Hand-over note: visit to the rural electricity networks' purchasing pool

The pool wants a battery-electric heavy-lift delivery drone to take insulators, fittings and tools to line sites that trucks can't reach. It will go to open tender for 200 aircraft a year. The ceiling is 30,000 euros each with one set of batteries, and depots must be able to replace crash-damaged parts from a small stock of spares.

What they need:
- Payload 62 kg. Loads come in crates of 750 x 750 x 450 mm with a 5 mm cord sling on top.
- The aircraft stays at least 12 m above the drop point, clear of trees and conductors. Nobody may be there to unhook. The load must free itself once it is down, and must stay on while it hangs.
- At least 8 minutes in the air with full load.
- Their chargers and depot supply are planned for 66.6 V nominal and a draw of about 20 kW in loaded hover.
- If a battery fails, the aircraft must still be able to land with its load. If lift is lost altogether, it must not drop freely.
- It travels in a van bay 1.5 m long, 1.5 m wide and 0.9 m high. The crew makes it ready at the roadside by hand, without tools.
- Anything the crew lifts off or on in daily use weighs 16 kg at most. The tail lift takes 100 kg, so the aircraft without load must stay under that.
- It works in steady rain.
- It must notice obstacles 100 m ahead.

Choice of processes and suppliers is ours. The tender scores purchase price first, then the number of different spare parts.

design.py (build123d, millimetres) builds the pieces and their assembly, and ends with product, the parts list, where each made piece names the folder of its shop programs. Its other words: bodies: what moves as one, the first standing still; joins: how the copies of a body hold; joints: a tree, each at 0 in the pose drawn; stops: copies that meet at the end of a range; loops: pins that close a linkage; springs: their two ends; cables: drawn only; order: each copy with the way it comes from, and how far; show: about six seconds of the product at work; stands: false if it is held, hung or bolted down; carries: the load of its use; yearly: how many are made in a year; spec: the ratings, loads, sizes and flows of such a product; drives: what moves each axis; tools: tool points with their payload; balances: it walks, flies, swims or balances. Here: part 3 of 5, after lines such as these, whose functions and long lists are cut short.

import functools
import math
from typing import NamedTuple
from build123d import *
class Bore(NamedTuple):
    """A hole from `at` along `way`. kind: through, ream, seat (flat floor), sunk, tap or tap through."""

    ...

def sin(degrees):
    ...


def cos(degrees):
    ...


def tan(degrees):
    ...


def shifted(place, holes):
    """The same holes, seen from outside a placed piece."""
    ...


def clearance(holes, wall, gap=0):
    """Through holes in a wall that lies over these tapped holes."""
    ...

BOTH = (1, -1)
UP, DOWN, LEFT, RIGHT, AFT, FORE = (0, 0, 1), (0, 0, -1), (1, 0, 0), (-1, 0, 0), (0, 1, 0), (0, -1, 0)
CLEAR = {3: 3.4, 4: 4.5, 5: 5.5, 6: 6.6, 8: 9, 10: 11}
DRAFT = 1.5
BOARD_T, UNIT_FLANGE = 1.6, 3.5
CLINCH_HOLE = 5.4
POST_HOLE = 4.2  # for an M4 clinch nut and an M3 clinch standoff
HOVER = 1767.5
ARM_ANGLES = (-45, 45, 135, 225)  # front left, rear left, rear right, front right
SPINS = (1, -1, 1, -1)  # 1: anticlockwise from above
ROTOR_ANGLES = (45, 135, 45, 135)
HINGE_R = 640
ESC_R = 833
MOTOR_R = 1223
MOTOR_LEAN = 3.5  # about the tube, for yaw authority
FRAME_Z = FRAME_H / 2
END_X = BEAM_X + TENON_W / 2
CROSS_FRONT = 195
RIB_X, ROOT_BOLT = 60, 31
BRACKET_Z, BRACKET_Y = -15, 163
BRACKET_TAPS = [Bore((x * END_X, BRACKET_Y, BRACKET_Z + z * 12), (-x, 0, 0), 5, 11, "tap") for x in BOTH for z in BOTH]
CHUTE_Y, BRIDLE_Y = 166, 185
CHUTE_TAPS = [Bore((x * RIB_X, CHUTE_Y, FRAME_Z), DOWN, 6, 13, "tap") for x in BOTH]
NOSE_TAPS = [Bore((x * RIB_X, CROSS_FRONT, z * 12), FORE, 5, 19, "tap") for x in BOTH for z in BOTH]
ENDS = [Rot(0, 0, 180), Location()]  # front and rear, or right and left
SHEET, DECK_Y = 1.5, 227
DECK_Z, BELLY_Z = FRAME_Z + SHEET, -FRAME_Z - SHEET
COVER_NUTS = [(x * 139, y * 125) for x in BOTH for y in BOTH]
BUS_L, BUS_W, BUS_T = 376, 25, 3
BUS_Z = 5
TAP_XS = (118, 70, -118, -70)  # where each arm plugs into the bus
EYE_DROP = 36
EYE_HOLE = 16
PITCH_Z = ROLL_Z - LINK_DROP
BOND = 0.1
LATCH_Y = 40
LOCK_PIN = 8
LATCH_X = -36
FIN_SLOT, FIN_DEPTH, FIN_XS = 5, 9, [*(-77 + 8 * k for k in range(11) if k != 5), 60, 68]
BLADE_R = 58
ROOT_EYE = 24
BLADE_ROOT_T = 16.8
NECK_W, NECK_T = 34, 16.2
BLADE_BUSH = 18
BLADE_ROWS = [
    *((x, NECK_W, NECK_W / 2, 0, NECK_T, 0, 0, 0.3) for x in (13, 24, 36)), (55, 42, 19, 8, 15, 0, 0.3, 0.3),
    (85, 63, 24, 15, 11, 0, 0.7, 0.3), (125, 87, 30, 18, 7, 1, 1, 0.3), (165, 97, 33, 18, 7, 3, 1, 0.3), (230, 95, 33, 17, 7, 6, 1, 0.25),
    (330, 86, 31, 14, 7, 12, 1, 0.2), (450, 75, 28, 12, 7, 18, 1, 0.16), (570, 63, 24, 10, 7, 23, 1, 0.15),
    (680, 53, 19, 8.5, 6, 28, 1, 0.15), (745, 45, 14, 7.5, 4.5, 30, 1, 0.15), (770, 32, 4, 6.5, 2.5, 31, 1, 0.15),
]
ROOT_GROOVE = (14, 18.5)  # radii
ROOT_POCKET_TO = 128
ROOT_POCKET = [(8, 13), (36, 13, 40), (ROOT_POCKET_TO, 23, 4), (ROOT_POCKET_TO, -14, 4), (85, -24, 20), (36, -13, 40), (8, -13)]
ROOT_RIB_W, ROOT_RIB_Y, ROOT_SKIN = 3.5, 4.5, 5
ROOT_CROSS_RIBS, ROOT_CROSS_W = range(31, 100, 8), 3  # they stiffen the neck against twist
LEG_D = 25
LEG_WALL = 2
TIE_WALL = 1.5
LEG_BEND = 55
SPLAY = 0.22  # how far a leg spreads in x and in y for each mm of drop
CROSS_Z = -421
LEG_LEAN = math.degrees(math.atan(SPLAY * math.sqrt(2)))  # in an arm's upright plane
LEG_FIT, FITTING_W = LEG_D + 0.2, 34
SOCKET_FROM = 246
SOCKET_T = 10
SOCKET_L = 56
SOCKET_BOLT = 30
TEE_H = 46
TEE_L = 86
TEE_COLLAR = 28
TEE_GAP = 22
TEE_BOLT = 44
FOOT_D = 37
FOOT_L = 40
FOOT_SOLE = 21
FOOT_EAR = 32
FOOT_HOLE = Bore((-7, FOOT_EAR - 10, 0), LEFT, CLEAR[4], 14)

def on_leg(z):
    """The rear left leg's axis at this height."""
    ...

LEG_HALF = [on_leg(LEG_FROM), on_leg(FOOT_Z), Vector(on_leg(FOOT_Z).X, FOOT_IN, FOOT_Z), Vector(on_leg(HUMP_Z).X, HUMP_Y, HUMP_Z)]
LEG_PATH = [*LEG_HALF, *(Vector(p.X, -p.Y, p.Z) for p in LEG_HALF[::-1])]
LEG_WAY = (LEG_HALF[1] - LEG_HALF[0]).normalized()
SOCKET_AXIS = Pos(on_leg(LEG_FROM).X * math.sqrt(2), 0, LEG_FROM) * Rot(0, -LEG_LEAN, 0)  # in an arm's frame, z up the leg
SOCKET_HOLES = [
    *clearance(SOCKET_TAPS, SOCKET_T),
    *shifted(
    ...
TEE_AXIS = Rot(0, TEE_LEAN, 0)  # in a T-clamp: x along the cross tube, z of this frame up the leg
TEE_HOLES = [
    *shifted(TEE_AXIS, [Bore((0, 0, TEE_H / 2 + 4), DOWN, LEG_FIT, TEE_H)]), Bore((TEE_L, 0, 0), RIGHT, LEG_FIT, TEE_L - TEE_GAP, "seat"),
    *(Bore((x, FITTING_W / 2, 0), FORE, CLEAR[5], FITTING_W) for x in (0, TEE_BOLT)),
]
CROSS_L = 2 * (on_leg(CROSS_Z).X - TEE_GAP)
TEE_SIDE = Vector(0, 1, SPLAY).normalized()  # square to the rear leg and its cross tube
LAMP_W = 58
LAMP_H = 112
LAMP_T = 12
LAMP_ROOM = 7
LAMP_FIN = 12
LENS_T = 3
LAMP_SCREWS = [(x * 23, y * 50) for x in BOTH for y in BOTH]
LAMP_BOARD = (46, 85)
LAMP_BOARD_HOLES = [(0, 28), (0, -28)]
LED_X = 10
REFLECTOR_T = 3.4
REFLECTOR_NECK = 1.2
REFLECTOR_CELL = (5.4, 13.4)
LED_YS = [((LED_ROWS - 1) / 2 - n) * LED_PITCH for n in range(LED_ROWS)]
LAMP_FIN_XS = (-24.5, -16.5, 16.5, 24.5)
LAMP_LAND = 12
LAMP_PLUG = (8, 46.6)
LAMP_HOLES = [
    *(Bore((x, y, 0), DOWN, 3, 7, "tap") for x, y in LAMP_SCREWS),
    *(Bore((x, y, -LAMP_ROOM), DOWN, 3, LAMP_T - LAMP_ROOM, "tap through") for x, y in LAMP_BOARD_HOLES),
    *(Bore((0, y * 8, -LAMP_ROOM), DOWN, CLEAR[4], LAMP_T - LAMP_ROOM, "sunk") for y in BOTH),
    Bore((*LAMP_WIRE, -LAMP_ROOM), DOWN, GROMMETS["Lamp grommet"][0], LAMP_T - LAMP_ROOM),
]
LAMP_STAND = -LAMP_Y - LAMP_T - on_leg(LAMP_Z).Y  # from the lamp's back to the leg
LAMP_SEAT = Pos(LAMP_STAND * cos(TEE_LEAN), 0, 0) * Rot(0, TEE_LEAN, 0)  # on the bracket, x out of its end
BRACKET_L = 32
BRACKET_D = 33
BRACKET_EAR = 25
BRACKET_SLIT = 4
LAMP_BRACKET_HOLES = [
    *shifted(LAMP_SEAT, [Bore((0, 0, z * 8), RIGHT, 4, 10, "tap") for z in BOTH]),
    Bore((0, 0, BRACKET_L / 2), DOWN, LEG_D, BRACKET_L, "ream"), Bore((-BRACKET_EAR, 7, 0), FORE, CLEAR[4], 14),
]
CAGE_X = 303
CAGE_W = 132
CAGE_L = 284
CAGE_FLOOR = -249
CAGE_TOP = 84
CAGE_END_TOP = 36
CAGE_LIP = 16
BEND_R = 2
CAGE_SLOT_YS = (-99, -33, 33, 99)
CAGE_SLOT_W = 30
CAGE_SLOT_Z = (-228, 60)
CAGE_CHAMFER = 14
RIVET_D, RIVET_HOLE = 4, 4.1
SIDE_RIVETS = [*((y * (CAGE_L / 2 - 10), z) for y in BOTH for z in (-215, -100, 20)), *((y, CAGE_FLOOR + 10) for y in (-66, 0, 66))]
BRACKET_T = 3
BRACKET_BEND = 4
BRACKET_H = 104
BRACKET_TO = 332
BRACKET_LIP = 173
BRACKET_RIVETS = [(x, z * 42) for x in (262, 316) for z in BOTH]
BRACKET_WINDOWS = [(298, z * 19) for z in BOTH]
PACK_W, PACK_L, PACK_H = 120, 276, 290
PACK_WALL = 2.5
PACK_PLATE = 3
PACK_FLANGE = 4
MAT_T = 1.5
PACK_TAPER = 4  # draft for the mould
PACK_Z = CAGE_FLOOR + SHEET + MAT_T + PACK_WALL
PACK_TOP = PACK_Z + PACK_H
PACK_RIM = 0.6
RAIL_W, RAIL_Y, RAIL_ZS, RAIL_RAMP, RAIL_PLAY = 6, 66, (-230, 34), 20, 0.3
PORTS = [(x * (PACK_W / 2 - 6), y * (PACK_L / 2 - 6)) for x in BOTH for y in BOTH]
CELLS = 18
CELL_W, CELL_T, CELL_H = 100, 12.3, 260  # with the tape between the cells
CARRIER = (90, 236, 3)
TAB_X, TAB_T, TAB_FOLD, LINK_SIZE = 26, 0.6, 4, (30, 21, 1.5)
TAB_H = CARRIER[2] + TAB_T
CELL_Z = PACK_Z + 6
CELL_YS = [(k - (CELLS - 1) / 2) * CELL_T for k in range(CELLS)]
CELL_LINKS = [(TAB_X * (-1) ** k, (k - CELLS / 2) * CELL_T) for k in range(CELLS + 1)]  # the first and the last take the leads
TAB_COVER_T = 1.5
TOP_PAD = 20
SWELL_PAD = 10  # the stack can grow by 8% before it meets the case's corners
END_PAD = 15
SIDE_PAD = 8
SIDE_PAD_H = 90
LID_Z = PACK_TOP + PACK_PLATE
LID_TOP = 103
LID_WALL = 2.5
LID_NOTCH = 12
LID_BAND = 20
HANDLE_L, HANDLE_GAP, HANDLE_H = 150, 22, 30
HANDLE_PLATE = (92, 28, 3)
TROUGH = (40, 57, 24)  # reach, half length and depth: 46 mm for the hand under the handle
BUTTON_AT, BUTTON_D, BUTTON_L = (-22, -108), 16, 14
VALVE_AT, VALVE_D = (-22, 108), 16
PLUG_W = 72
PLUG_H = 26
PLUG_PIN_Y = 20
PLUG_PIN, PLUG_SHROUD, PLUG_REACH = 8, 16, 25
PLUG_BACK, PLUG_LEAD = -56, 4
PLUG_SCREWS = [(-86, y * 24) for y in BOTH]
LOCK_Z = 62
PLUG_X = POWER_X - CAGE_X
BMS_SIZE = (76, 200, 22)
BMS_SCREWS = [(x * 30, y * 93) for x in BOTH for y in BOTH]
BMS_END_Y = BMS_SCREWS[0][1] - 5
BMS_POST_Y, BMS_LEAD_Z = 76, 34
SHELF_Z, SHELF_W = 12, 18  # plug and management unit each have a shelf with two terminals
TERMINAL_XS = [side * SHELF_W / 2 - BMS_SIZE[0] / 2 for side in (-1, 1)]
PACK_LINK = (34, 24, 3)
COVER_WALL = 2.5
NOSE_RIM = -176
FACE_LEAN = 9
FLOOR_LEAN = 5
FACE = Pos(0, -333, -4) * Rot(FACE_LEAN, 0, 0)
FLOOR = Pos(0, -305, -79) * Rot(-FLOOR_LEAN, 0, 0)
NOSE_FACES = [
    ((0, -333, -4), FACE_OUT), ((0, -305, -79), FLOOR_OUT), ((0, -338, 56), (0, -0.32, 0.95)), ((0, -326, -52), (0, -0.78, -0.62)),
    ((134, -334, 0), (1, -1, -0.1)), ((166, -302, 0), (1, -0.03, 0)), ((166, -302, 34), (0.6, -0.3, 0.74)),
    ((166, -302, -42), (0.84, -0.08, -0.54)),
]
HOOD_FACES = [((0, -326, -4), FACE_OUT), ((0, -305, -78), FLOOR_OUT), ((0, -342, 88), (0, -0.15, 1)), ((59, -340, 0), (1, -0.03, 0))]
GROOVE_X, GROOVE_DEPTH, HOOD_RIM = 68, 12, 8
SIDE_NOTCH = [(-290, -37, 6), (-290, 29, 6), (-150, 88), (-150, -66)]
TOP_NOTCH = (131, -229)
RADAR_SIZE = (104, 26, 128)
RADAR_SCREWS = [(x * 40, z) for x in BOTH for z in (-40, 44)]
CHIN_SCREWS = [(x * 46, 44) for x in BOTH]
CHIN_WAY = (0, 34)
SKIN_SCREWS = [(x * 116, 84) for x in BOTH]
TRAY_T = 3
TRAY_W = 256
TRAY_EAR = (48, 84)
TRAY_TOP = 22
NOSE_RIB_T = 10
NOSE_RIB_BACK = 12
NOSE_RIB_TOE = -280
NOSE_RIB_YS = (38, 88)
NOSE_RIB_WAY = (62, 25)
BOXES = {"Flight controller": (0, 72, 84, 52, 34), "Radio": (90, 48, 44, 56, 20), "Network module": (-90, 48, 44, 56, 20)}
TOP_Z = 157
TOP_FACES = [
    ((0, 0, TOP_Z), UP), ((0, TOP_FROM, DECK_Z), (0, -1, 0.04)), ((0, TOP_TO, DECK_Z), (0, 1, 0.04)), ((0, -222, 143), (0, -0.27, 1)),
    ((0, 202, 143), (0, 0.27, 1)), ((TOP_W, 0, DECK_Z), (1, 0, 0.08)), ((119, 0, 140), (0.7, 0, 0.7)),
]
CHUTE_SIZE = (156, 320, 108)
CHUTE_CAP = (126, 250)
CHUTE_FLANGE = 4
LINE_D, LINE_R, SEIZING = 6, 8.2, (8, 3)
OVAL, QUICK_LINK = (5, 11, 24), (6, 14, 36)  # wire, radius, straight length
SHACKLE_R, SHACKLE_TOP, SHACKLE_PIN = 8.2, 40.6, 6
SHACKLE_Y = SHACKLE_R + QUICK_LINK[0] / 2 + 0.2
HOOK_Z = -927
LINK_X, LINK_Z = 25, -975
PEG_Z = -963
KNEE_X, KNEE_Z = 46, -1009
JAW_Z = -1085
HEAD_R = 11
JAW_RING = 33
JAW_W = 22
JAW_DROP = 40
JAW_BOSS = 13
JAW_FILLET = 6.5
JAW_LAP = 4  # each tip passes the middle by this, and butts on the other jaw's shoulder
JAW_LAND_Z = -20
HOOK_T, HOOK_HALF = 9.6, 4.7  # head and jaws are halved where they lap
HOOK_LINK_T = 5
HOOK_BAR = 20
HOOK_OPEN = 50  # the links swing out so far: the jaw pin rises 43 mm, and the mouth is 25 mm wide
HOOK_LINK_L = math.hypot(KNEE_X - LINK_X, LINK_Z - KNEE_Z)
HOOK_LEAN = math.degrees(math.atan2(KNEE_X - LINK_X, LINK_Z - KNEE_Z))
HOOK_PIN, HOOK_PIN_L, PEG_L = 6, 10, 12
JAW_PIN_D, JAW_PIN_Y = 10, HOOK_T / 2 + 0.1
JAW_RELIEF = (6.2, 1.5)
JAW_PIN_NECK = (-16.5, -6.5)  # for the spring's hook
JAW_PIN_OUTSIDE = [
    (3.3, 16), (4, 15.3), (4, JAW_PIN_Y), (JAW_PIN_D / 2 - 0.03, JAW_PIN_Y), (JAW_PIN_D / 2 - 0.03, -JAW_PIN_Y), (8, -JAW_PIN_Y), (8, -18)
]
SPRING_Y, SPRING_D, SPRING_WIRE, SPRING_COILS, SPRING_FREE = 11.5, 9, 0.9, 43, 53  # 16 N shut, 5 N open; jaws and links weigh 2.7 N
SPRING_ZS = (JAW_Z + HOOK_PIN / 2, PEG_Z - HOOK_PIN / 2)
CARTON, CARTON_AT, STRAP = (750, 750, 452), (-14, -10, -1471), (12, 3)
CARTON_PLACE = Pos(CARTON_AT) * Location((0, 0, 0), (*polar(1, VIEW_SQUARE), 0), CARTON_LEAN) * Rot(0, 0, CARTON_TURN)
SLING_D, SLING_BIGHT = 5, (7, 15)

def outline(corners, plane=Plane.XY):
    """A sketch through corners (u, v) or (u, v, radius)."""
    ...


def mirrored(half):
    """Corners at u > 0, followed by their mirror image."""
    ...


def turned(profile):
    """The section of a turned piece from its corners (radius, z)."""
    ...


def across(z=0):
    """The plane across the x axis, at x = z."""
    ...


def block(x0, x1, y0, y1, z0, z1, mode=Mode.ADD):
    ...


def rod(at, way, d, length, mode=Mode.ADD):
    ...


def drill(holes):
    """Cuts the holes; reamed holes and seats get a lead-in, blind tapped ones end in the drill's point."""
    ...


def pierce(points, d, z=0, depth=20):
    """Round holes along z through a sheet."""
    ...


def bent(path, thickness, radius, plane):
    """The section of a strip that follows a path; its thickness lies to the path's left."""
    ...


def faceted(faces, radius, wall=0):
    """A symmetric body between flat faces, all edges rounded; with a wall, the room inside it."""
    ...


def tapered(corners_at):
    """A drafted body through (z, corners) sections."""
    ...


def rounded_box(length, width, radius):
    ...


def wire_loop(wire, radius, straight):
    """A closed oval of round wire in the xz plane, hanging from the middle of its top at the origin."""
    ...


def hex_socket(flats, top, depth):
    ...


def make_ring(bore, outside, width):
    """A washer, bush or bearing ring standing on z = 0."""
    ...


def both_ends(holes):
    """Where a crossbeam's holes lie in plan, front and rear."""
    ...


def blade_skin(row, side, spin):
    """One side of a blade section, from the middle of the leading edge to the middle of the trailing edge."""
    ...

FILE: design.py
def blade_eye():
    top, seat = ROOT_EYE - BLADE_ROOT_T / 2 * tan(2 * DRAFT), (BLADE_BUSH + BOND) / 2
    with BuildPart() as eye:
        revolve(
            turned([(seat, -BLADE_ROOT_T / 2), (top, -BLADE_ROOT_T / 2), (ROOT_EYE, 0), (top, BLADE_ROOT_T / 2), (seat, BLADE_ROOT_T / 2)]),
            Axis.Z,
        )
    return eye.part


def blade_body(spin):
    with BuildPart() as body:
        add(Solid.make_loft([Wire(blade_skin(row, 1, spin) + blade_skin(row, -1, spin)) for row in BLADE_ROWS]))
        add(blade_eye())
    return body.part


def root_pockets(spin):
    """Their floor follows the underside. They leave two ribs that run along the neck and round the bush, like a strap."""
    (inner, outer), high = ROOT_GROOVE, BLADE_ROOT_T
    slope = high * tan(DRAFT / 2)
    plan = lambda grow: [(x + math.copysign(grow, x - BLADE_R), spin * (y + math.copysign(grow, y)), *r) for x, y, *r in ROOT_POCKET]
    rib = lambda y, w: [(0, y - w), (2 * ROOT_POCKET_TO, y - w), (2 * ROOT_POCKET_TO, y + w), (0, y + w)]
    cross_rib = lambda x, w: [(x - w, -NECK_W), (x + w, -NECK_W), (x + w, NECK_W), (x - w, NECK_W)]
    with BuildPart() as pockets:
        add(tapered([(side * high, plan(side * slope)) for side in BOTH]))
        Cone(outer - slope, outer + slope, 2 * high)
        Cone(inner + slope, inner - slope, 2 * high, mode=Mode.SUBTRACT)
        for y in BOTH:
            add(tapered([(side * high, rib(y * ROOT_RIB_Y, ROOT_RIB_W / 2 - side * slope)) for side in BOTH]), mode=Mode.SUBTRACT)
        for x in ROOT_CROSS_RIBS:
            add(tapered([(side * high, cross_rib(x, ROOT_CROSS_W / 2 - side * slope)) for side in BOTH]), mode=Mode.SUBTRACT)
        add(Pos(0, 0, ROOT_SKIN) * blade_body(spin), mode=Mode.INTERSECT)
    return pockets.part


def make_blade(spin):
    with BuildPart() as blade:
        add(blade_body(spin))
        add(root_pockets(spin), mode=Mode.SUBTRACT)
    return blade.part


def make_blade_ccw():
    return make_blade(1)


def make_blade_cw():
    return make_blade(-1)


# Landing gear

SOCKET_SIDE = Vector(-1, 1, 0).normalized()
LEG_HOLES = [
    Bore(
        tuple(Vector(at.X, end * at.Y, at.Z) - Vector(way.X, end * way.Y, way.Z) * LEG_D / 2), (way.X, end * way.Y, way.Z), CLEAR[5], LEG_D
    )
    for end in BOTH
    for at, way in ((LEG_HALF[0] + LEG_WAY * SOCKET_BOLT, SOCKET_SIDE), (on_leg(CROSS_Z), TEE_SIDE))
]
CROSS_TUBE_HOLES = [Bore((x * (CROSS_L / 2 + TEE_GAP - TEE_BOLT), LEG_D / 2, 0), FORE, CLEAR[5], LEG_D) for x in BOTH]


def make_leg_frame():
    with BuildPart() as leg:
        with BuildLine() as path:
            FilletPolyline(*LEG_PATH, radius=LEG_BEND)
        with BuildSketch(Plane(LEG_PATH[0], z_dir=LEG_WAY)):
            Circle(LEG_D / 2)
            Circle(LEG_D / 2 - LEG_WALL, mode=Mode.SUBTRACT)
        sweep(path=path.line)
        drill(LEG_HOLES)
    return leg.part


def make_cross_tube():
    with BuildPart() as tube:
        with BuildSketch(Plane.YZ):
            Circle(LEG_D / 2)
            Circle(LEG_D / 2 - TIE_WALL, mode=Mode.SUBTRACT)
        extrude(amount=CROSS_L / 2, both=True)
        drill(CROSS_TUBE_HOLES)
    return tube.part


def make_leg_socket():
    at = lambda u, v: tuple((SOCKET_AXIS * Pos(u, 0, v)).position)[::2]
    edge = lambda u, z: (at(u, 0)[0] + (at(u, 0)[1] - z) * tan(LEG_LEAN), z)
    wall, under = FITTING_W / 2, -FRAME_Z - SOCKET_T
    with BuildPart() as socket:
        extrude(
            outline(
                [
                    (SOCKET_FROM, -FRAME_Z), (SOCKET_FROM, under), (*edge(-wall, under), 6.5), at(-wall, -SOCKET_L), at(wall, -SOCKET_L),
                    (*edge(wall, -FRAME_Z), 3),
                ],
                Plane.XZ,
            ),
            amount=wall, both=True,
        )
        drill(SOCKET_HOLES)
    return socket.part


def make_tee_clamp():
    at = lambda u, v: tuple((TEE_AXIS * Pos(u, 0, v)).position)[::2]
    half, collar = FITTING_W / 2, TEE_L - TEE_COLLAR
    top, bottom = TEE_H / 2 + 4, 4 - TEE_H / 2
    with BuildPart() as tee:
        extrude(
            outline([at(-half, top), at(-half, bottom), at(half, bottom), (collar, -half), (collar, half), at(half, top)], Plane.XZ),
            amount=half, both=True,
        )
        with BuildSketch(Plane(TEE_AXIS)):
            Circle(half)
            Rectangle(TEE_L, FITTING_W, align=(Align.MIN, Align.CENTER))
        extrude(amount=TEE_H, both=True, mode=Mode.INTERSECT)
        rod((collar, 0, 0), LEFT, FITTING_W - 2, TEE_COLLAR)
        drill(TEE_HOLES)
    return tee.part


def foot_moulding():
    """Along z; the sole lies at -y, the two ears at +y."""
    with BuildPart() as body:
        extrude(
            outline(mirrored([(12, -FOOT_SOLE, 3), (FOOT_D / 2, -6, 12), (FOOT_D / 2, 9, 14), (7, 17, 2), (7, FOOT_EAR - 4, 2)])),
            amount=FOOT_L / 2, both=True,
        )
        pierce([(0, 0)], LEG_D, 0, FOOT_L)
        block(-1.5, 1.5, 0, FOOT_EAR, -FOOT_L, FOOT_L, Mode.SUBTRACT)
    return body.part


def make_foot():
    with BuildPart() as foot:
        add(foot_moulding())
        drill([FOOT_HOLE])
    return foot.part


# Lamps


def lamp_bracket_outline():
    reach = LAMP_STAND + 5
    with BuildSketch() as section:
        Circle(BRACKET_D / 2)
        with Locations(((reach - BRACKET_EAR - 4) / 2, 0)):
            RectangleRounded(reach + BRACKET_EAR + 4, 14, 1)
        fillet(section.vertices().filter_by(lambda corner: abs(corner.X) < BRACKET_D / 2), 6.5)  # for the cutter
    return section.sketch


def make_lamp_bracket():
    with BuildPart() as bracket:
        extrude(lamp_bracket_outline(), amount=BRACKET_L / 2, both=True)
        block(-2 * BRACKET_EAR, 0, -BRACKET_SLIT / 2, BRACKET_SLIT / 2, -BRACKET_L, BRACKET_L, Mode.SUBTRACT)
        split(bisect_by=Plane(LAMP_SEAT * Rot(0, 90, 0)), keep=Keep.BOTTOM)
        drill(LAMP_BRACKET_HOLES)
    return bracket.part


def make_lamp_body():
    x, y, end = LAMP_W / 2 - 4, LAMP_BOARD[1] / 2 + 1, LAMP_H / 2 - 4
    with BuildPart() as body:
        extrude(outline(rounded_box(LAMP_W, LAMP_H, 8)), amount=LAMP_T + LAMP_FIN, dir=DOWN)
        extrude(
            outline(mirrored([(x - 8, -end, 3.5), (x - 8, -y, 2.5), (x, -y, 3.5), (x, y, 3.5), (x - 8, y, 2.5), (x - 8, end, 3.5)])),
            amount=LAMP_ROOM, dir=DOWN, mode=Mode.SUBTRACT,
        )
        for middle, width in ((0, 2 * LAMP_LAND), *((x, FIN_SLOT) for x in LAMP_FIN_XS)):
            block(middle - width / 2, middle + width / 2, -LAMP_H, LAMP_H, -LAMP_T, -2 * LAMP_H, Mode.SUBTRACT)
        drill(LAMP_HOLES)
    return body.part


def make_lamp_lens():
    with BuildPart() as lens:
        extrude(outline(rounded_box(LAMP_W, LAMP_H, 8)), amount=LENS_T, dir=UP)
        pierce(LAMP_SCREWS, CLEAR[3])
    return lens.part


def make_lamp_board():
    with BuildPart() as board:
        x, y, (u, v) = LAMP_BOARD[0] / 2, LAMP_BOARD[1] / 2, LAMP_PLUG
        extrude(
            outline(
                [(x, -y, 3), (x, y, 3), (u + 7, y, 4), (u + 7, v + 4.4, 3), (u - 7, v + 4.4, 3), (u - 7, y, 2), (-x, y, 3), (-x, -y, 3)]
            ),
            amount=BOARD_T, dir=UP,
        )
        pierce(LAMP_BOARD_HOLES, 3.2)
    return board.part


def reflector_plate():
    return tapered([(0, rounded_box(*LAMP_BOARD, 3)), (REFLECTOR_T, rounded_box(LAMP_BOARD[0] - 0.2, LAMP_BOARD[1] - 0.2, 2.9))])


def make_reflector():
    """A cell for each LED; two grooves underneath clear the resistors."""
    with BuildPart() as reflector:
        add(reflector_plate())
        for x in BOTH:
            block(x * LED_X - 2.2, x * LED_X + 2.2, LED_YS[-1], LED_YS[0], 0, 1, Mode.SUBTRACT)
            with Locations(*[(x * LED_X, y, (REFLECTOR_T + REFLECTOR_NECK) / 2) for y in LED_YS]):
                Cone(REFLECTOR_CELL[0] / 2, REFLECTOR_CELL[1] / 2, REFLECTOR_T - REFLECTOR_NECK, mode=Mode.SUBTRACT)
            pierce([(x * LED_X, y) for y in LED_YS], REFLECTOR_CELL[0])
        pierce(LAMP_BOARD_HOLES, CLEAR[3])
    return reflector.part


# Cages and packs

CAGE_INSIDE = CAGE_W / 2 - SHEET


def cage_side(top, slot_top, corner):
    """In the yz plane of the cage, from x = 0."""
    with BuildPart() as side:
        extrude(
            outline(mirrored([(CAGE_L / 2, CAGE_FLOOR, 2), (CAGE_L / 2, top - corner), (CAGE_L / 2 - corner, top)]), Plane.YZ),
            amount=SHEET, dir=LEFT,
        )
        with BuildSketch(Plane.YZ):
            with Locations(*[(y, (CAGE_SLOT_Z[0] + slot_top) / 2) for y in CAGE_SLOT_YS]):
                SlotOverall(slot_top - CAGE_SLOT_Z[0], CAGE_SLOT_W, rotation=90)
            with Locations(*SIDE_RIVETS):
                Circle(RIVET_HOLE / 2)
        extrude(amount=SHEET, mode=Mode.SUBTRACT)
    return side.part


def make_cage_outer_side():
    return cage_side(CAGE_TOP, CAGE_SLOT_Z[1], CAGE_CHAMFER)


def make_cage_inner_side():
    # It ends under the pack's plug
    return cage_side(FRAME_Z, FRAME_Z - 24, 4)


def cage_end_strip():
    lip = CAGE_L / 2 - CAGE_LIP - SHEET
    return mirrored([(CAGE_INSIDE, lip), (CAGE_INSIDE, CAGE_L / 2)]), SHEET, BEND_R, Plane.XY.offset(CAGE_FLOOR + SHEET)


def make_cage_end():
    """The rear one."""
    with BuildPart() as end:
        extrude(bent(*cage_end_strip()), amount=CAGE_END_TOP - CAGE_FLOOR - SHEET, dir=UP)
        drill([Bore((CAGE_W / 2, y, z), RIGHT, RIVET_HOLE, CAGE_W) for y, z in SIDE_RIVETS[:3]])
        drill([Bore((side * (x - CAGE_X), CAGE_L / 2, BRACKET_Z + z), FORE, RIVET_HOLE, SHEET) for x, z in BRACKET_RIVETS for side in BOTH])
    return end.part


def cage_floor_strip():
    return mirrored([(-CAGE_INSIDE, CAGE_FLOOR + CAGE_LIP + SHEET), (-CAGE_INSIDE, CAGE_FLOOR)]), SHEET, BEND_R, Plane.XZ


def make_cage_floor():
    with BuildPart() as floor:
        extrude(bent(*cage_floor_strip()), amount=CAGE_L / 2 - CAGE_LIP - 3, both=True)
        block(4 - CAGE_INSIDE + SHEET, CAGE_INSIDE - SHEET - 4, -CAGE_L / 2, CAGE_L / 2, CAGE_FLOOR, CAGE_FLOOR + SHEET)
        drill([Bore((CAGE_W / 2, y, z), RIGHT, RIVET_HOLE, CAGE_W) for y, z in SIDE_RIVETS[6:]])
    return floor.part


def bracket_strip():
    return [
        (END_X, BRACKET_LIP), (END_X, CAGE_L / 2), (BRACKET_TO, CAGE_L / 2), (BRACKET_TO, CAGE_L / 2 + 16)
    ], BRACKET_T, BRACKET_BEND, Plane.XY


def make_cage_bracket():
    """The rear left one, about its own middle height; turned over it fits the front."""
    wall = CAGE_L / 2
    with BuildPart() as bracket:
        extrude(bent(*bracket_strip()), amount=BRACKET_H / 2, both=True)
        with BuildSketch(Plane.XZ.offset(-wall)):
            with Locations(*BRACKET_WINDOWS):
                RectangleRounded(32, 26, 3)
            with Locations(*BRACKET_RIVETS):
                Circle(RIVET_HOLE / 2)
        extrude(amount=-BRACKET_T, mode=Mode.SUBTRACT)
        drill(shifted(Pos(0, 0, -BRACKET_Z), clearance(BRACKET_TAPS[:2], BRACKET_T)))
    return bracket.part


def make_rail(room):
    # Follows the case's draft, and centres the pack before its plug enters; y is up, the cage's wall at x = 0
    foot, top = RAIL_ZS
    thick = lambda z: room - RAIL_PLAY + PACK_RIM + (PACK_TAPER - PACK_RIM) * (PACK_TOP - z) / (PACK_H + PACK_WALL)
    side = [(0, foot), (thick(foot), foot), (thick(top - RAIL_RAMP), top - RAIL_RAMP), (0.5, top), (0, top)]
    with BuildPart() as rail:
        extrude(outline(side), amount=RAIL_W, dir=UP)
    return rail.part


def make_side_rail():
    return make_rail(CAGE_INSIDE - PACK_W / 2)


def make_end_rail():
    return make_rail(CAGE_L / 2 - SHEET - PACK_L / 2)


PACK_LEAD_WAYS = [(TAB_X, y * 112) for y in BOTH] + [(0, 114)]


def pack_plan(inset, wall):
    """The plan of case and lid, with a notch for the screw at each corner."""
    x, y, u, v = PACK_W / 2 - inset, PACK_L / 2 - inset, PACK_W / 2 - LID_NOTCH - inset, PACK_L / 2 - LID_NOTCH - inset
    return mirrored([(u, -y, 5 - wall), (u, -v, 3 + wall), (x, -v, 5 - wall), (x, v, 5 - wall), (u, v, 3 + wall), (u, y, 5 - wall)])


def case_outside():
    with BuildPart() as case:
        add(tapered([(-PACK_WALL, pack_plan(PACK_TAPER, 0)), (PACK_H, pack_plan(PACK_RIM, 0))]))
        add(tapered([(PACK_H - PACK_FLANGE, rounded_box(PACK_W - 0.2, PACK_L - 0.2, 4.9)), (PACK_H, rounded_box(PACK_W, PACK_L, 5))]))
    return case.part


def make_pack_case():
    with BuildPart() as case:
        add(case_outside())
        add(
            tapered([(0, pack_plan(PACK_TAPER + PACK_WALL, PACK_WALL)), (PACK_H, pack_plan(PACK_RIM + PACK_WALL, PACK_WALL))]),
            mode=Mode.SUBTRACT,
        )
        pierce(PORTS, CLEAR[4], PACK_H, 2 * PACK_FLANGE)
    return case.part


def make_pack_top():
    # Its tongue carries the plug over the side beam
    with BuildPart() as top:
        with BuildSketch():
            RectangleRounded(PACK_W, PACK_L, 5)
            with Locations(((PLUG_X - 22) / 2, 0)):
                RectangleRounded(22 - PLUG_X, PLUG_W, 4)
            with Locations(*[(0, y * 44) for y in BOTH]):
                RectangleRounded(56, 72, 8, mode=Mode.SUBTRACT)  # the management unit covers these
        extrude(amount=PACK_PLATE)
        pierce(PORTS + PLUG_SCREWS, CLEAR[4])
        pierce([(PLUG_X, y * PLUG_PIN_Y) for y in BOTH] + PACK_LEAD_WAYS, 18)
        pierce([VALVE_AT], VALVE_D)
        pierce(BMS_SCREWS, CLINCH_HOLE)
    return top.part


def lid_body(wall=0):
    """The lid without its hollow and corner feet; with a wall, that hollow. The trough under the handle drains inboard."""
    high, (reach, half, deep) = LID_TOP - LID_Z, TROUGH
    band = high - LID_BAND
    insets = [(0, wall + 0.8), (band - 1, wall + 1.6), (band, wall + 2.4), (high - 8 - wall / 2, wall + 2.8), (high - wall, 7 + wall / 2)]
    trough = lambda grow: [
        (-PACK_W, -half - grow), (reach + grow, -half - grow, 10 + grow), (reach + grow, half + grow, 10 + grow), (-PACK_W, half + grow)
    ]
    with BuildPart() as body:
        add(tapered([(z, pack_plan(inset, wall)) for z, inset in insets]))
        add(tapered([(high - deep - wall, trough(wall - 1)), (high + 1, trough(wall))]), mode=Mode.SUBTRACT)
    return body.part


def lid_outside():
    with BuildPart() as lid:
        add(lid_body())
        extrude(outline(rounded_box(PACK_W, PACK_L, 5)), amount=PACK_FLANGE, dir=UP)
    return lid.part


def make_pack_lid():
    with BuildPart() as lid:
        add(lid_outside())
        add(lid_body(LID_WALL), mode=Mode.SUBTRACT)
        extrude(
            outline(mirrored([(PLUG_W / 2 + 2, -1), (PLUG_W / 2 + 0.5, PLUG_H + 0.5)]), across(-PACK_W / 2 - 1)), amount=8, dir=LEFT,
            mode=Mode.SUBTRACT,
        )
        pierce(PORTS, CLEAR[4], 0, PACK_FLANGE + 1)
        for points, d in (([(0, y * HANDLE_L / 2) for y in BOTH], CLEAR[6]), ([BUTTON_AT], BUTTON_D + 0.2), ([VALVE_AT], VALVE_D)):
            pierce(points, d, LID_TOP - LID_Z, 5)
    return lid.part


def make_pack_handle():
    with BuildPart() as handle:
        inside = mirrored([(HANDLE_L / 2 - 7, 0), (HANDLE_L / 2 - 7, HANDLE_GAP, 6)])
        outside = mirrored([(HANDLE_L / 2 + 7, 0), (HANDLE_L / 2 + 7, HANDLE_H, 12)])
        extrude(outline(inside[::-1] + outside, Plane.YZ), amount=9, both=True)
        for y in BOTH:
            rod((0, y * HANDLE_L / 2, 0), UP, 6, 16, Mode.SUBTRACT)
    return handle.part


def make_handle_plate():
    # Spreads the handle's pull to the lid's walls
    with BuildPart() as plate:
        extrude(outline(rounded_box(*HANDLE_PLATE[:2], 4)), amount=HANDLE_PLATE[2], dir=UP)
        pierce([(0, 0)], CLEAR[6])
    return plate.part

def make_pack_plug():
    # Two female contacts lie 5 mm deep in insulating shrouds
    front, shelf, bore, shroud = PLUG_X - 22, -BMS_SIZE[0] / 2 - 2, PLUG_PIN / 2 + 0.05, PLUG_SHROUD / 2
    side = [(front, 0), (shelf, 0), (shelf, SHELF_Z), (PLUG_BACK, SHELF_Z), (PLUG_BACK, PLUG_H), (front, PLUG_H, 6)]
    tip = -PLUG_REACH
    contact = turned([(bore, 0), (shroud, 0), (shroud, tip + 4), (shroud - 2, tip), (bore + 1, tip), (bore, tip + 2)])
    with BuildPart() as plug:
        extrude(outline(side, Plane.XZ), amount=PLUG_W / 2, both=True)
        for y in BOTH:
            add(Pos(PLUG_X, y * PLUG_PIN_Y, 0) * Solid.revolve(contact.face(), 360, Axis.Z))
            rod((TERMINAL_XS[0], y * PLUG_PIN_Y, SHELF_Z), DOWN, 6, 11, Mode.SUBTRACT)
        drill([Bore((PLUG_X, -PLUG_W / 2, LOCK_Z - LID_Z), AFT, LOCK_PIN + 1, PLUG_W)])
        for x, y in PLUG_SCREWS:
            rod((x, y, 0), UP, 4, 11, Mode.SUBTRACT)
    return plug.part


def make_pack_link():
    # Joins a terminal of the management unit to one of the plug
    with BuildPart() as link:
        extrude(outline(rounded_box(*PACK_LINK[:2], 3)), amount=PACK_LINK[2], dir=UP)
        pierce([(x * SHELF_W / 2, 0) for x in BOTH], CLEAR[6])
    return link.part


def make_power_button():
    # A piezo switch, without a moving part; the ring round it shows the charge
    r = BUTTON_D / 2
    with BuildPart() as button:
        revolve(turned([(0, -BUTTON_L), (r, -BUTTON_L), (r, 0), (r + 2, 0), (r + 2, 0.7), (r + 1, 1.5), (0, 1.5)]), Axis.Z)
    return button.part


def make_cell():
    """Both tabs are folded flat over the top seal."""
    with BuildPart() as cell:
        block(-CELL_W / 2, CELL_W / 2, -CELL_T / 2, CELL_T / 2, 0, CELL_H)
        for x in BOTH:
            for reach, foot in ((TAB_T / 2, CELL_H), (TAB_FOLD, CELL_H + TAB_H - TAB_T)):
                block(x * TAB_X - LINK_SIZE[0] / 2, x * TAB_X + LINK_SIZE[0] / 2, -TAB_T / 2, reach, foot, CELL_H + TAB_H)
    return cell.part


def make_cell_link():
    with BuildPart() as link:
        extrude(outline(rounded_box(*LINK_SIZE[:2], 2)), amount=LINK_SIZE[2], dir=UP)
    return link.part


def make_tab_carrier():
    # Lies on the cells, and keeps their tabs and links apart
    with BuildPart() as carrier:
        with BuildSketch():
            RectangleRounded(*CARRIER[:2], 8)
            with Locations(*[(x * TAB_X, y + (-1) ** k * (TAB_FOLD - TAB_T / 2) / 2) for k, y in enumerate(CELL_YS) for x in BOTH]):
                Rectangle(LINK_SIZE[0] + 1, TAB_FOLD + 1, mode=Mode.SUBTRACT)
        extrude(amount=CARRIER[2])
    return carrier.part


def make_tab_cover():
    # Insulates the links from the pack's top; it is notched for the leads
    x, y, notch = CARRIER[0] / 2, CELLS * CELL_T / 2, CELL_LINKS[-1][1] - LINK_SIZE[1] / 2
    corners = [(x, -notch), (x, notch), (-8, notch), (-8, y), (-x, y), (-x, -y), (-8, -y), (-8, -notch)]
    with BuildPart() as cover:
        extrude(outline([(*corner, 3) for corner in corners]), amount=TAB_COVER_T, dir=UP)
    return cover.part


PADS = {
    "swell": (rounded_box(CELL_W, CELL_H, 3), SWELL_PAD), "top": (rounded_box(CARRIER[0], 2 * BMS_END_Y, 3), TOP_PAD),
    "end": (rounded_box(CELL_W - 24, CELL_H, 3), END_PAD), "floor": (rounded_box(CELL_W - 6, CELLS * CELL_T, 3), CELL_Z - PACK_Z),
    "side": (rounded_box(CELLS * CELL_T - 20, SIDE_PAD_H, 3), SIDE_PAD),
    "mat": (rounded_box(PACK_W - 2 * PACK_TAPER, PACK_L - 2 * PACK_TAPER, 5), MAT_T),
}


def make_cell_pad(corners, thickness):
    with BuildPart() as pad:
        extrude(outline(corners), amount=thickness, dir=UP)
    return pad.part


def make_end_pad():
    return make_cell_pad(*PADS["end"])


def make_swell_pad():
    return make_cell_pad(*PADS["swell"])


def make_top_pad():
    return make_cell_pad(*PADS["top"])


def make_floor_pad():
    return make_cell_pad(*PADS["floor"])


def make_side_pad():
    return make_cell_pad(*PADS["side"])


def make_pack_mat():
    # Keeps the pack from sliding on the cage's floor
    return make_cell_pad(*PADS["mat"])


def make_finned_box(width, length, height, screws, screw_d, fins):
    """An electronic unit on a flange, with fins along y."""
    ys = [abs(y) for _, y in screws]
    with BuildPart() as unit:
        extrude(outline(rounded_box(width, length, 4)), amount=UNIT_FLANGE, dir=UP)
        body = 2 * min(ys) - 10
        extrude(outline(rounded_box(width, body, 4)), amount=height, dir=UP)
        if fins:
            with Locations((0, 0, height)):
                with GridLocations(7, 1, fins, 1):
                    Box(4, length, 12, mode=Mode.SUBTRACT)
        pierce(screws, CLEAR[screw_d])
    return unit.part


def make_bms():
    side = -BMS_SIZE[0] / 2
    with BuildPart() as unit:
        add(make_finned_box(*BMS_SIZE, BMS_SCREWS, 4, 9))
        block(side, side + SHELF_W, -PLUG_W / 2, PLUG_W / 2, SHELF_Z, BMS_SIZE[2], Mode.SUBTRACT)
        for y in BOTH:
            rod((TERMINAL_XS[1], y * PLUG_PIN_Y, SHELF_Z), DOWN, 6, 11, Mode.SUBTRACT)
            block(TAB_X - 8, TAB_X + 8, y * (BMS_POST_Y - 14), y * BMS_POST_Y, SHELF_Z, BMS_LEAD_Z + 7)  # terminal of a cell lead
    return unit.part


# Nose and covers


def groove(wall):
    """The sunken strip between the cheeks, in which the radar's hood stands."""
    x, deep = GROOVE_X + wall, GROOVE_DEPTH + wall
    section = outline(mirrored([(x - 4, deep), (x + 1, wall - 0.5), (x + 1, -20)]), Plane(FACE).offset(-150))
    return Solid.extrude(section.face(), Plane(FACE).z_dir * 300)


@functools.cache
def nose_body(wall=0):
    """The nose up to its rim, without hollow and openings; with a wall, that hollow."""
    far = [((0, NOSE_RIM + 30, 0), AFT)]
    with BuildPart() as body:
        add(faceted(NOSE_FACES + far, 12, wall))
        add(groove(wall), mode=Mode.SUBTRACT)
        add(faceted(HOOD_FACES + far, 8, wall))
        if not wall:
            frame = lambda x, top, bottom, r: [(x, top, r), (-x, top, r), (-x, bottom, r), (x, bottom, r)]
            rim = lambda y, grow: outline(
                frame(56 + grow, 89 + grow, -67 - grow, 5 + grow), Plane(FACE * Pos(0, y, 0) * Rot(90, 0, 0))
            ).face().outer_wire()
            add(Solid.make_loft([rim(-1, 0), rim(HOOD_RIM + 4, 2.4)], ruled=True))
            add(Solid.make_loft([rim(-1.5, -1.6), rim(HOOD_RIM - 1.2, -3)], ruled=True), mode=Mode.SUBTRACT)
        block(-300, 300, NOSE_RIM, 0, -300, 300, Mode.SUBTRACT)
    return body.part


NOSE_COVER_HOLES = shifted(
    FLOOR, [*(Bore((x, y, 0), UP, CLEAR[4], COVER_WALL) for x, y in CHIN_SCREWS + SKIN_SCREWS), Bore((*CHIN_WAY, 0), UP, 10, COVER_WALL)]
)


def nose_moulding():
    x, y = TOP_NOTCH
    with BuildPart() as cover:
        add(nose_body())
        add(nose_body(COVER_WALL), mode=Mode.SUBTRACT)
        extrude(outline(SIDE_NOTCH, across(140)), amount=50, dir=LEFT, mode=Mode.SUBTRACT)
        extrude(outline(SIDE_NOTCH, across(-140)), amount=50, dir=RIGHT, mode=Mode.SUBTRACT)
        extrude(outline(mirrored([(x, y, 8), (x + 3, -150)]), Plane.XY.offset(DECK_Z)), amount=100, dir=UP, mode=Mode.SUBTRACT)
        window = lambda depth, drop: outline(
            rounded_box(RADAR_SIZE[0] + 1 + drop / 3, RADAR_SIZE[2] + 1 + drop, 3), Plane(FACE * Pos(0, depth, -drop / 2) * Rot(90, 0, 0))
        )
        loft([window(HOOD_RIM - 2, 0), window(HOOD_RIM + COVER_WALL + 1, 1.2)], ruled=True, mode=Mode.SUBTRACT)
    return cover.part


def make_nose_cover():
    with BuildPart() as cover:
        add(nose_moulding())
        drill(NOSE_COVER_HOLES)
    return cover.part


def make_nose_vent():
    """Lies behind the scoop in each cheek; x aft, y up."""
    with BuildPart() as vent:
        extrude(outline([(8, -32, 2), (58, -43, 2), (58, 44, 2), (8, 22, 2)]), amount=SHEET, dir=UP)
        with BuildSketch():
            with Locations((34, -3)):
                SlotOverall(62, 7, rotation=90)
        extrude(amount=SHEET, mode=Mode.SUBTRACT)
    return vent.part


def box_screws(name):
    x, y, width, length, _ = BOXES[name]
    return [(u * (width / 2 - 6), v * (length / 2 - 4)) for u in BOTH for v in BOTH]


TRAY_POSTS = [(box[0] + x, box[1] + y) for name, box in BOXES.items() for x, y in box_screws(name)]
TRAY_SINKS = shifted(FLOOR, [Bore((x * RIB_X, y, COVER_WALL), UP, CLEAR[4], TRAY_T, "sunk") for x in BOTH for y in NOSE_RIB_YS])
NOSE_RIB_TAPS = [
    *shifted(FLOOR, [Bore((0, y, COVER_WALL + TRAY_T), UP, 4, 11, "tap") for y in NOSE_RIB_YS]),
    *(Bore((0, -CROSS_FRONT - TRAY_T - NOSE_RIB_BACK, hole.at[2]), AFT, CLEAR[5], NOSE_RIB_BACK) for hole in NOSE_TAPS[:2]),
]
NOSE_RIB_HOLE = shifted(FLOOR, [Bore((NOSE_RIB_T / 2, *NOSE_RIB_WAY), RIGHT, 20, NOSE_RIB_T)])


def floor(y, over=COVER_WALL):
    """The height of a plane that lies so far over the nose's underside."""
    return FLOOR.position.Z + over / cos(FLOOR_LEAN) - (y - FLOOR.position.Y) * tan(FLOOR_LEAN)


def tray_strip():
    top = (FACE * Pos(0, RADAR_SIZE[1], 56)).position
    heel = top.Y + (top.Z - floor(top.Y)) / (1 / tan(FACE_LEAN) - tan(FLOOR_LEAN))
    return [
        (top.Y, top.Z), (heel, floor(heel)), (-CROSS_FRONT, floor(-CROSS_FRONT)), (-CROSS_FRONT, TRAY_TOP)
    ], TRAY_T, BRACKET_BEND, Plane.YZ


def nose_frame_blank():
    # A tray with a leaning front wall for the radar, and two ears for the crossbeam
    inner, outer = TRAY_EAR
    with BuildPart() as frame:
        extrude(bent(*tray_strip()), amount=TRAY_W / 2, both=True)
        for side in BOTH:
            add(FLOOR * Box(TRAY_W, 60, 400, mode=Mode.PRIVATE).moved(Pos(side * (TRAY_W / 2 + 50), -12, 0)), mode=Mode.SUBTRACT)
            add(FLOOR * Box(TRAY_W, 60, 400, mode=Mode.PRIVATE).moved(Pos(side * (TRAY_W / 2 + outer), 124, 0)), mode=Mode.SUBTRACT)
        block(-inner, inner, -CROSS_FRONT - 10, 0, -55, 100, Mode.SUBTRACT)
        drill(shifted(ENDS[0], clearance(NOSE_TAPS, TRAY_T)))
        drill(
            shifted(
                FACE,
                [
                    *(Bore((x, RADAR_SIZE[1], z), AFT, CLEAR[4], TRAY_T) for x, z in RADAR_SCREWS),
                    Bore((0, RADAR_SIZE[1], 10), AFT, 30, TRAY_T),
                ],
            )
        )
        for points, d in (([CHIN_WAY], 10), (CHIN_SCREWS + SKIN_SCREWS, CLINCH_HOLE), (TRAY_POSTS, POST_HOLE)):
            drill(shifted(FLOOR, [Bore((x, y, COVER_WALL), UP, d, TRAY_T) for x, y in points]))
    return frame.part


def make_nose_frame():
    with BuildPart() as frame:
        add(nose_frame_blank())
        drill(TRAY_SINKS)
    return frame.part


def make_nose_rib():
    # Braces the tray against the crossbeam
    back, tray = -CROSS_FRONT - TRAY_T, lambda y: floor(y, COVER_WALL + TRAY_T)
    front = back - NOSE_RIB_BACK
    corners = [
        (back, TRAY_TOP), (front, TRAY_TOP, 3), (front, -TRAY_TOP, 8), (NOSE_RIB_TOE, tray(NOSE_RIB_TOE) + 16, 5),
        (NOSE_RIB_TOE, tray(NOSE_RIB_TOE)), (back - 6, tray(back - 6)), (back, tray(back) + 6),
    ]
    with BuildPart() as rib:
        extrude(outline(corners, Plane.YZ), amount=NOSE_RIB_T / 2, both=True)
        drill(NOSE_RIB_TAPS + NOSE_RIB_HOLE)
    return rib.part


def make_avionics(name):
    return make_finned_box(*BOXES[name][2:], box_screws(name), 3, 10 if name == "Flight controller" else 0)


def make_radar():
    width, depth, height = RADAR_SIZE
    with BuildPart() as radar:
        extrude(outline(rounded_box(width, height, 3), Plane.XZ), amount=depth, dir=AFT)
        chamfer(radar.edges().group_by(Axis.Y)[0], 1)
        for x, z in RADAR_SCREWS:
            rod((x, depth, z), FORE, 4, 13, Mode.SUBTRACT)
    return radar.part


def make_vision_module():
    """Camera between two downward sensors; it hangs under the nose's floor."""
    with BuildPart() as module:
        extrude(outline([(-56, 10, 4), (56, 10, 4), (56, 52, 4), (-56, 52, 4)]), amount=4, dir=DOWN)
        extrude(outline([(-8, -0.5), (30, -0.5), (30, -42, 4), (-4, -46, 3)], Plane.YZ), amount=16, both=True)
        rod((0, 0, -22), FORE, 23, 12)
        rod((0, -12, -22), AFT, 15, 2, Mode.SUBTRACT)
        for side in BOTH:
            extrude(
                outline([(4, -0.5), (36, -0.5), (36, -32, 3), (22, -36, 3), (-3, -14, 3)], across(side * 24)), amount=50, dir=(side, 0, 0)
            )
            rod((side * 49, 9, -24), (0, 0.66, 0.75), 14, 2, Mode.SUBTRACT)
        pierce(CHIN_SCREWS, CLEAR[4], 0, 5)
    return module.part


@functools.cache
def top_body(wall=0):
    """The top cover without its hollow; with a wall, that hollow."""
    with BuildPart() as body:
        add(faceted(TOP_FACES + [((0, 0, 0), DOWN)], 9, wall))
        if not wall:
            for x, y in COVER_NUTS:
                with BuildSketch(Plane.XY.offset(DECK_Z)):
                    with Locations((x * 0.95, y)):
                        RectangleRounded(28, 24, 6)
                extrude(amount=COVER_WALL)
        block(-300, 300, -300, 300, -50, DECK_Z, Mode.SUBTRACT)
    return body.part


def make_top_cover():
    with BuildPart() as cover:
        add(top_body())
        add(top_body(COVER_WALL), mode=Mode.SUBTRACT)
        extrude(  # the parachute leaves here
            outline(rounded_box(CHUTE_CAP[0] + 2, CHUTE_CAP[1] + 2, 13), Plane.XY.offset(TOP_Z)), amount=5, both=True, mode=Mode.SUBTRACT
        )
        pierce(COVER_NUTS, CLEAR[4], DECK_Z, 5)
    return cover.part


def make_parachute():
    # Canister with its own cap, gas generator and standby cell; four bridle legs go to eyes in the crossbeams
    width, length, height = CHUTE_SIZE
    with BuildPart() as chute:
        extrude(outline(rounded_box(width, 2 * CHUTE_Y + 16, 10)), amount=CHUTE_FLANGE, dir=UP)
        extrude(outline(rounded_box(width, length, 20)), amount=height, dir=UP)
        extrude(outline(rounded_box(*CHUTE_CAP, 12)), amount=TOP_Z - DECK_Z, dir=UP)
        pierce(both_ends(CHUTE_TAPS), CLEAR[6], 0, 5)
    return chute.part


# Line, hook and load

LINE_TOP = PITCH_Z - EYE_DROP - EYE_HOLE / 2 + LINE_D / 2 + 1
QUICK_TOP = HOOK_Z + SHACKLE_TOP - QUICK_LINK[0] - 0.02 + 2 * QUICK_LINK[1] + QUICK_LINK[2]
OVAL_TOP = QUICK_TOP - (QUICK_LINK[0] + OVAL[0]) / 2 - 0.05 + 2 * OVAL[1] + OVAL[2]
LINE_END = OVAL_TOP - (OVAL[0] + LINE_D) / 2 + 0.02
HEAD_HOLES = [
    Bore((0, 0, HOOK_T / 2), DOWN, SHACKLE_PIN + 0.5, HOOK_T), Bore((0, PEG_Z - HOOK_Z, HOOK_T / 2), DOWN, 5, HOOK_T, "tap through"),
    Bore((LINK_X, LINK_Z - HOOK_Z, HOOK_T / 2), DOWN, HOOK_PIN, HOOK_HALF, "ream"),
    Bore((-LINK_X, LINK_Z - HOOK_Z, HOOK_HALF - HOOK_T / 2), DOWN, HOOK_PIN, HOOK_HALF, "ream"),
]
KNEE = (-KNEE_X, KNEE_Z - JAW_Z)
JAW_HOLES = [Bore((*at, HOOK_HALF), DOWN, d, HOOK_HALF, "ream") for at, d in (((0, 0), JAW_PIN_D), (KNEE, HOOK_PIN))]


def make_line():
    """A doubled rope, seized to a tight eye at each end."""
    with BuildPart() as line:
        add(wire_loop(LINE_D, LINE_R, LINE_TOP - LINE_END - 2 * LINE_R))
        for z in (-LINE_R - SEIZING[0], LINE_END - LINE_TOP + LINE_R + SEIZING[1]):
            with BuildSketch(Plane.XY.offset(z)):
                SlotCenterToCenter(2 * LINE_R, LINE_D + 0.6)
            extrude(amount=3, both=True)
    return line.part


def make_oval_link():
    return wire_loop(*OVAL)


def make_quick_link():
    wire, radius, straight = QUICK_LINK
    with BuildPart() as link:
        add(wire_loop(*QUICK_LINK))
        with BuildSketch(Plane.XY.offset(-radius - straight / 2)):
            with Locations((-radius, 0)):
                RegularPolygon(5.5, 6)
        extrude(amount=9, both=True)
    return link.part


def make_shackle():
    """A D shackle, its eyes along y."""
    wire, bow = QUICK_LINK[0], SHACKLE_TOP - SHACKLE_R
    with BuildPart() as shackle:
        with BuildSketch(Plane.XY.offset(bow)):
            with Locations((0, SHACKLE_R)):
                Circle(wire / 2)
        revolve(axis=Axis((0, 0, bow), LEFT), revolution_arc=180)
        for side in BOTH:
            rod((0, side * SHACKLE_R, bow), DOWN, wire, bow)
            rod((0, side * (SHACKLE_R - wire / 2 - 0.2), 0), (0, side, 0), 2 * SHACKLE_PIN + 1, wire + 0.4)
        rod((0, 0, 0), AFT, SHACKLE_PIN, SHACKLE_Y, Mode.SUBTRACT)
        rod((0, 0, 0), FORE, SHACKLE_PIN + 0.2, SHACKLE_Y, Mode.SUBTRACT)
    return shackle.part


def make_shackle_pin():
    with BuildPart() as pin:
        rod((0, 0, 0), DOWN, SHACKLE_PIN, 2 * SHACKLE_Y)
        rod((0, 0, 0), UP, 2 * SHACKLE_PIN - 2, 4)
        hex_socket(4, 4, 3)
    return pin.part


def link_room():
    """The recess in the head in which the left link swings; its upper wall is the stop of the open hook."""
    pivot = Vector(-LINK_X, LINK_Z - HOOK_Z)
    shut, wide = (Vector(-sin(angle), -cos(angle)) for angle in (HOOK_LEAN, HOOK_LEAN + HOOK_OPEN))
    inner, upper = HOOK_BAR / 2 + 1, HOOK_BAR / 2
    corner = pivot - (wide * inner + shut * upper) / sin(HOOK_OPEN)
    corners = [corner, corner + wide * 60, corner + (wide + shut) * 40, corner + shut * 60]
    return [(corner.X, corner.Y, 9), *((point.X, point.Y) for point in corners[1:])]


def make_hook_head():
    """A three-cornered plate; one link is let into each face."""
    with BuildPart() as head:
        with BuildSketch():
            with Locations((0, 0), *((x * LINK_X, LINK_Z - HOOK_Z) for x in BOTH)):
                Circle(HEAD_R)
            make_hull()
        extrude(amount=HOOK_T / 2, both=True)
        for side in BOTH:
            recess = outline([(side * x, *rest) for x, *rest in link_room()], Plane.XY.offset(side * (HOOK_HALF - HOOK_T / 2)))
            extrude(recess, amount=HOOK_T, dir=(0, 0, side), mode=Mode.SUBTRACT)
        drill(HEAD_HOLES)
    return head.part


def make_hook_link():
    with BuildPart() as link:
        with BuildSketch():
            SlotCenterPoint((HOOK_LINK_L / 2, 0), (0, 0), HOOK_BAR)
        extrude(amount=HOOK_LINK_T)
        pierce([(0, 0), (HOOK_LINK_L, 0)], HOOK_PIN + 0.2)
    return link.part


def make_hook_jaw():
    """The lever rises on the left of the pivot, the jaw curls round on its right. Two of them lap like pincers, and close a full ring."""
    ring = CenterArc((0, -JAW_DROP), JAW_RING, 90, -195, mode=Mode.PRIVATE)
    with BuildPart() as jaw:
        with BuildSketch():
            SlotCenterPoint((KNEE[0] / 2, KNEE[1] / 2), KNEE, HOOK_BAR)
            SlotArc(ring, JAW_W)
            Circle(JAW_BOSS)
            offset(amount=JAW_FILLET)
            offset(amount=-JAW_FILLET)
        extrude(amount=HOOK_T)
        block(-KNEE_X, -JAW_LAP, -3 * JAW_DROP, -JAW_DROP, 0, HOOK_T, Mode.SUBTRACT)
        block(-2 * KNEE_X, JAW_LAP, -3 * JAW_DROP, 0, HOOK_HALF, HOOK_T, Mode.SUBTRACT)
        block(-2 * KNEE_X, 2 * KNEE_X, JAW_LAND_Z, 2 * KNEE[1], HOOK_HALF, HOOK_T, Mode.SUBTRACT)
        drill(JAW_HOLES)
    return jaw.part


def make_jaw_pin():
    start, end = JAW_PIN_NECK
    with BuildPart() as pin:
        revolve(turned([(0, JAW_PIN_OUTSIDE[0][1]), *JAW_PIN_OUTSIDE, (0, JAW_PIN_OUTSIDE[-1][1])]), Axis.Z)
        add(Pos(0, 0, JAW_PIN_Y) * make_ring(JAW_RELIEF[0], 9, JAW_RELIEF[1]), mode=Mode.SUBTRACT)
        add(Pos(0, 0, start) * make_ring(HOOK_PIN, 2 * JAW_PIN_D, end - start), mode=Mode.SUBTRACT)
    return pin.part


def make_hook_spring():
    """Hooked on the head's peg and on the jaw pin, it opens the hook when less than about 1.4 kg hangs on it."""
    return make_ring(SPRING_D - 2 * SPRING_WIRE, SPRING_D, SPRING_ZS[1] - SPRING_ZS[0])


def make_carton():
    with BuildPart() as carton:
        Box(*CARTON)
        Box(*(size - 14 for size in CARTON), mode=Mode.SUBTRACT)
    return carton.part


def make_strapping():
    """Four straps round the carton, and two cords that pass through the hook."""
    width, thick = STRAP
    rest = JAW_Z - JAW_DROP - math.sqrt((JAW_RING - (JAW_W + SLING_D) / 2) ** 2 - SLING_BIGHT[0] ** 2)
    with BuildPart() as straps:
        for angle in (0, 90, 180, 270):
            with Locations(Rot(0, 0, angle) * Pos(CARTON[0] / 4, 0, 0)):
                Box(width, CARTON[1] + 2 * thick, CARTON[2] + 2 * thick)
        for x in BOTH:
            ends = [(CARTON_PLACE.inverse() * Pos(x * SLING_BIGHT[0], y * SLING_BIGHT[1], rest)).position for y in BOTH]
            rod(ends[0], ends[1] - ends[0], SLING_D, 2 * SLING_BIGHT[1])
            for end, y in zip(ends, BOTH):
                with Locations(end):
                    Sphere(SLING_D / 2 + 0.5)
                leg = Vector(x * CARTON[0] / 4, y * CARTON[1] / 4, CARTON[2] / 2 + 1) - end
                rod(end, leg, SLING_D - 0.5, leg.length)
        Box(*CARTON, mode=Mode.SUBTRACT)
    return straps.part


# Where the copies stand


def into(holes, over=0):
    """Screws that go into these holes through something `over` thick."""
    return [Location(Plane(Vector(hole.at) - Vector(hole.way) * over, z_dir=-Vector(hole.way))) for hole in holes]


def spots(points, z, way=DOWN):
    """Screws that stand at these points in plan and go this way."""
    return into([Bore((x, y, z), way, 0, 0) for x, y in points])


def behind(screws, grip):
    return [screw * Pos(0, 0, -grip) * FLIP for screw in screws]


def on(frames, places):
    return [frame * place for frame in frames for place in places]


def at(frames, x=0, y=0, z=0):
    return on(frames, [Pos(x, y, z)])


FLIP, FACING = Rot(180, 0, 0), Rot(90, 0, 0)
AIR = [Pos(0, 0, HOVER)]
HALVES = on(AIR, ENDS)
ARMS = on(AIR, [Rot(0, 0, angle) for angle in ARM_ANGLES])
FRONT_ARMS, REAR_ARMS = ARMS[::3], ARMS[1:3]
HINGES = at(ARMS, HINGE_R)
LATCHES = on(HINGES, [Pos(LATCH_X, LATCH_Y, 0) * Rot(-90, 0, 0)])
ESCS = on(ARMS, [Pos(ESC_R, 0, 0) * FACING])
MOTORS = [arm * Pos(MOTOR_R, 0, 0) * Rot(spin * MOTOR_LEAN, 0, 0) for arm, spin in zip(ARMS, SPINS)]
ROTORS = [motor * Rot(0, 0, azimuth - angle) for motor, azimuth, angle in zip(MOTORS, ROTOR_ANGLES, ARM_ANGLES)]
BLADE_ROOTS = [Rot(0, 0, angle) * Pos(BLADE_R, 0, 0) for angle in (0, 180)]
TAPS = on(AIR, [Pos(x, 0, BUS_Z + BUS_T) * Rot(0, 0, 180 * (sin(angle) < 0)) for x, angle in zip(TAP_XS, ARM_ANGLES)])
TEES = on(
    HALVES, [Location(Plane((on_leg(CROSS_Z).X, y * on_leg(CROSS_Z).Y, CROSS_Z), x_dir=RIGHT, z_dir=(0, -y * SPLAY, 1))) for y in BOTH]
)
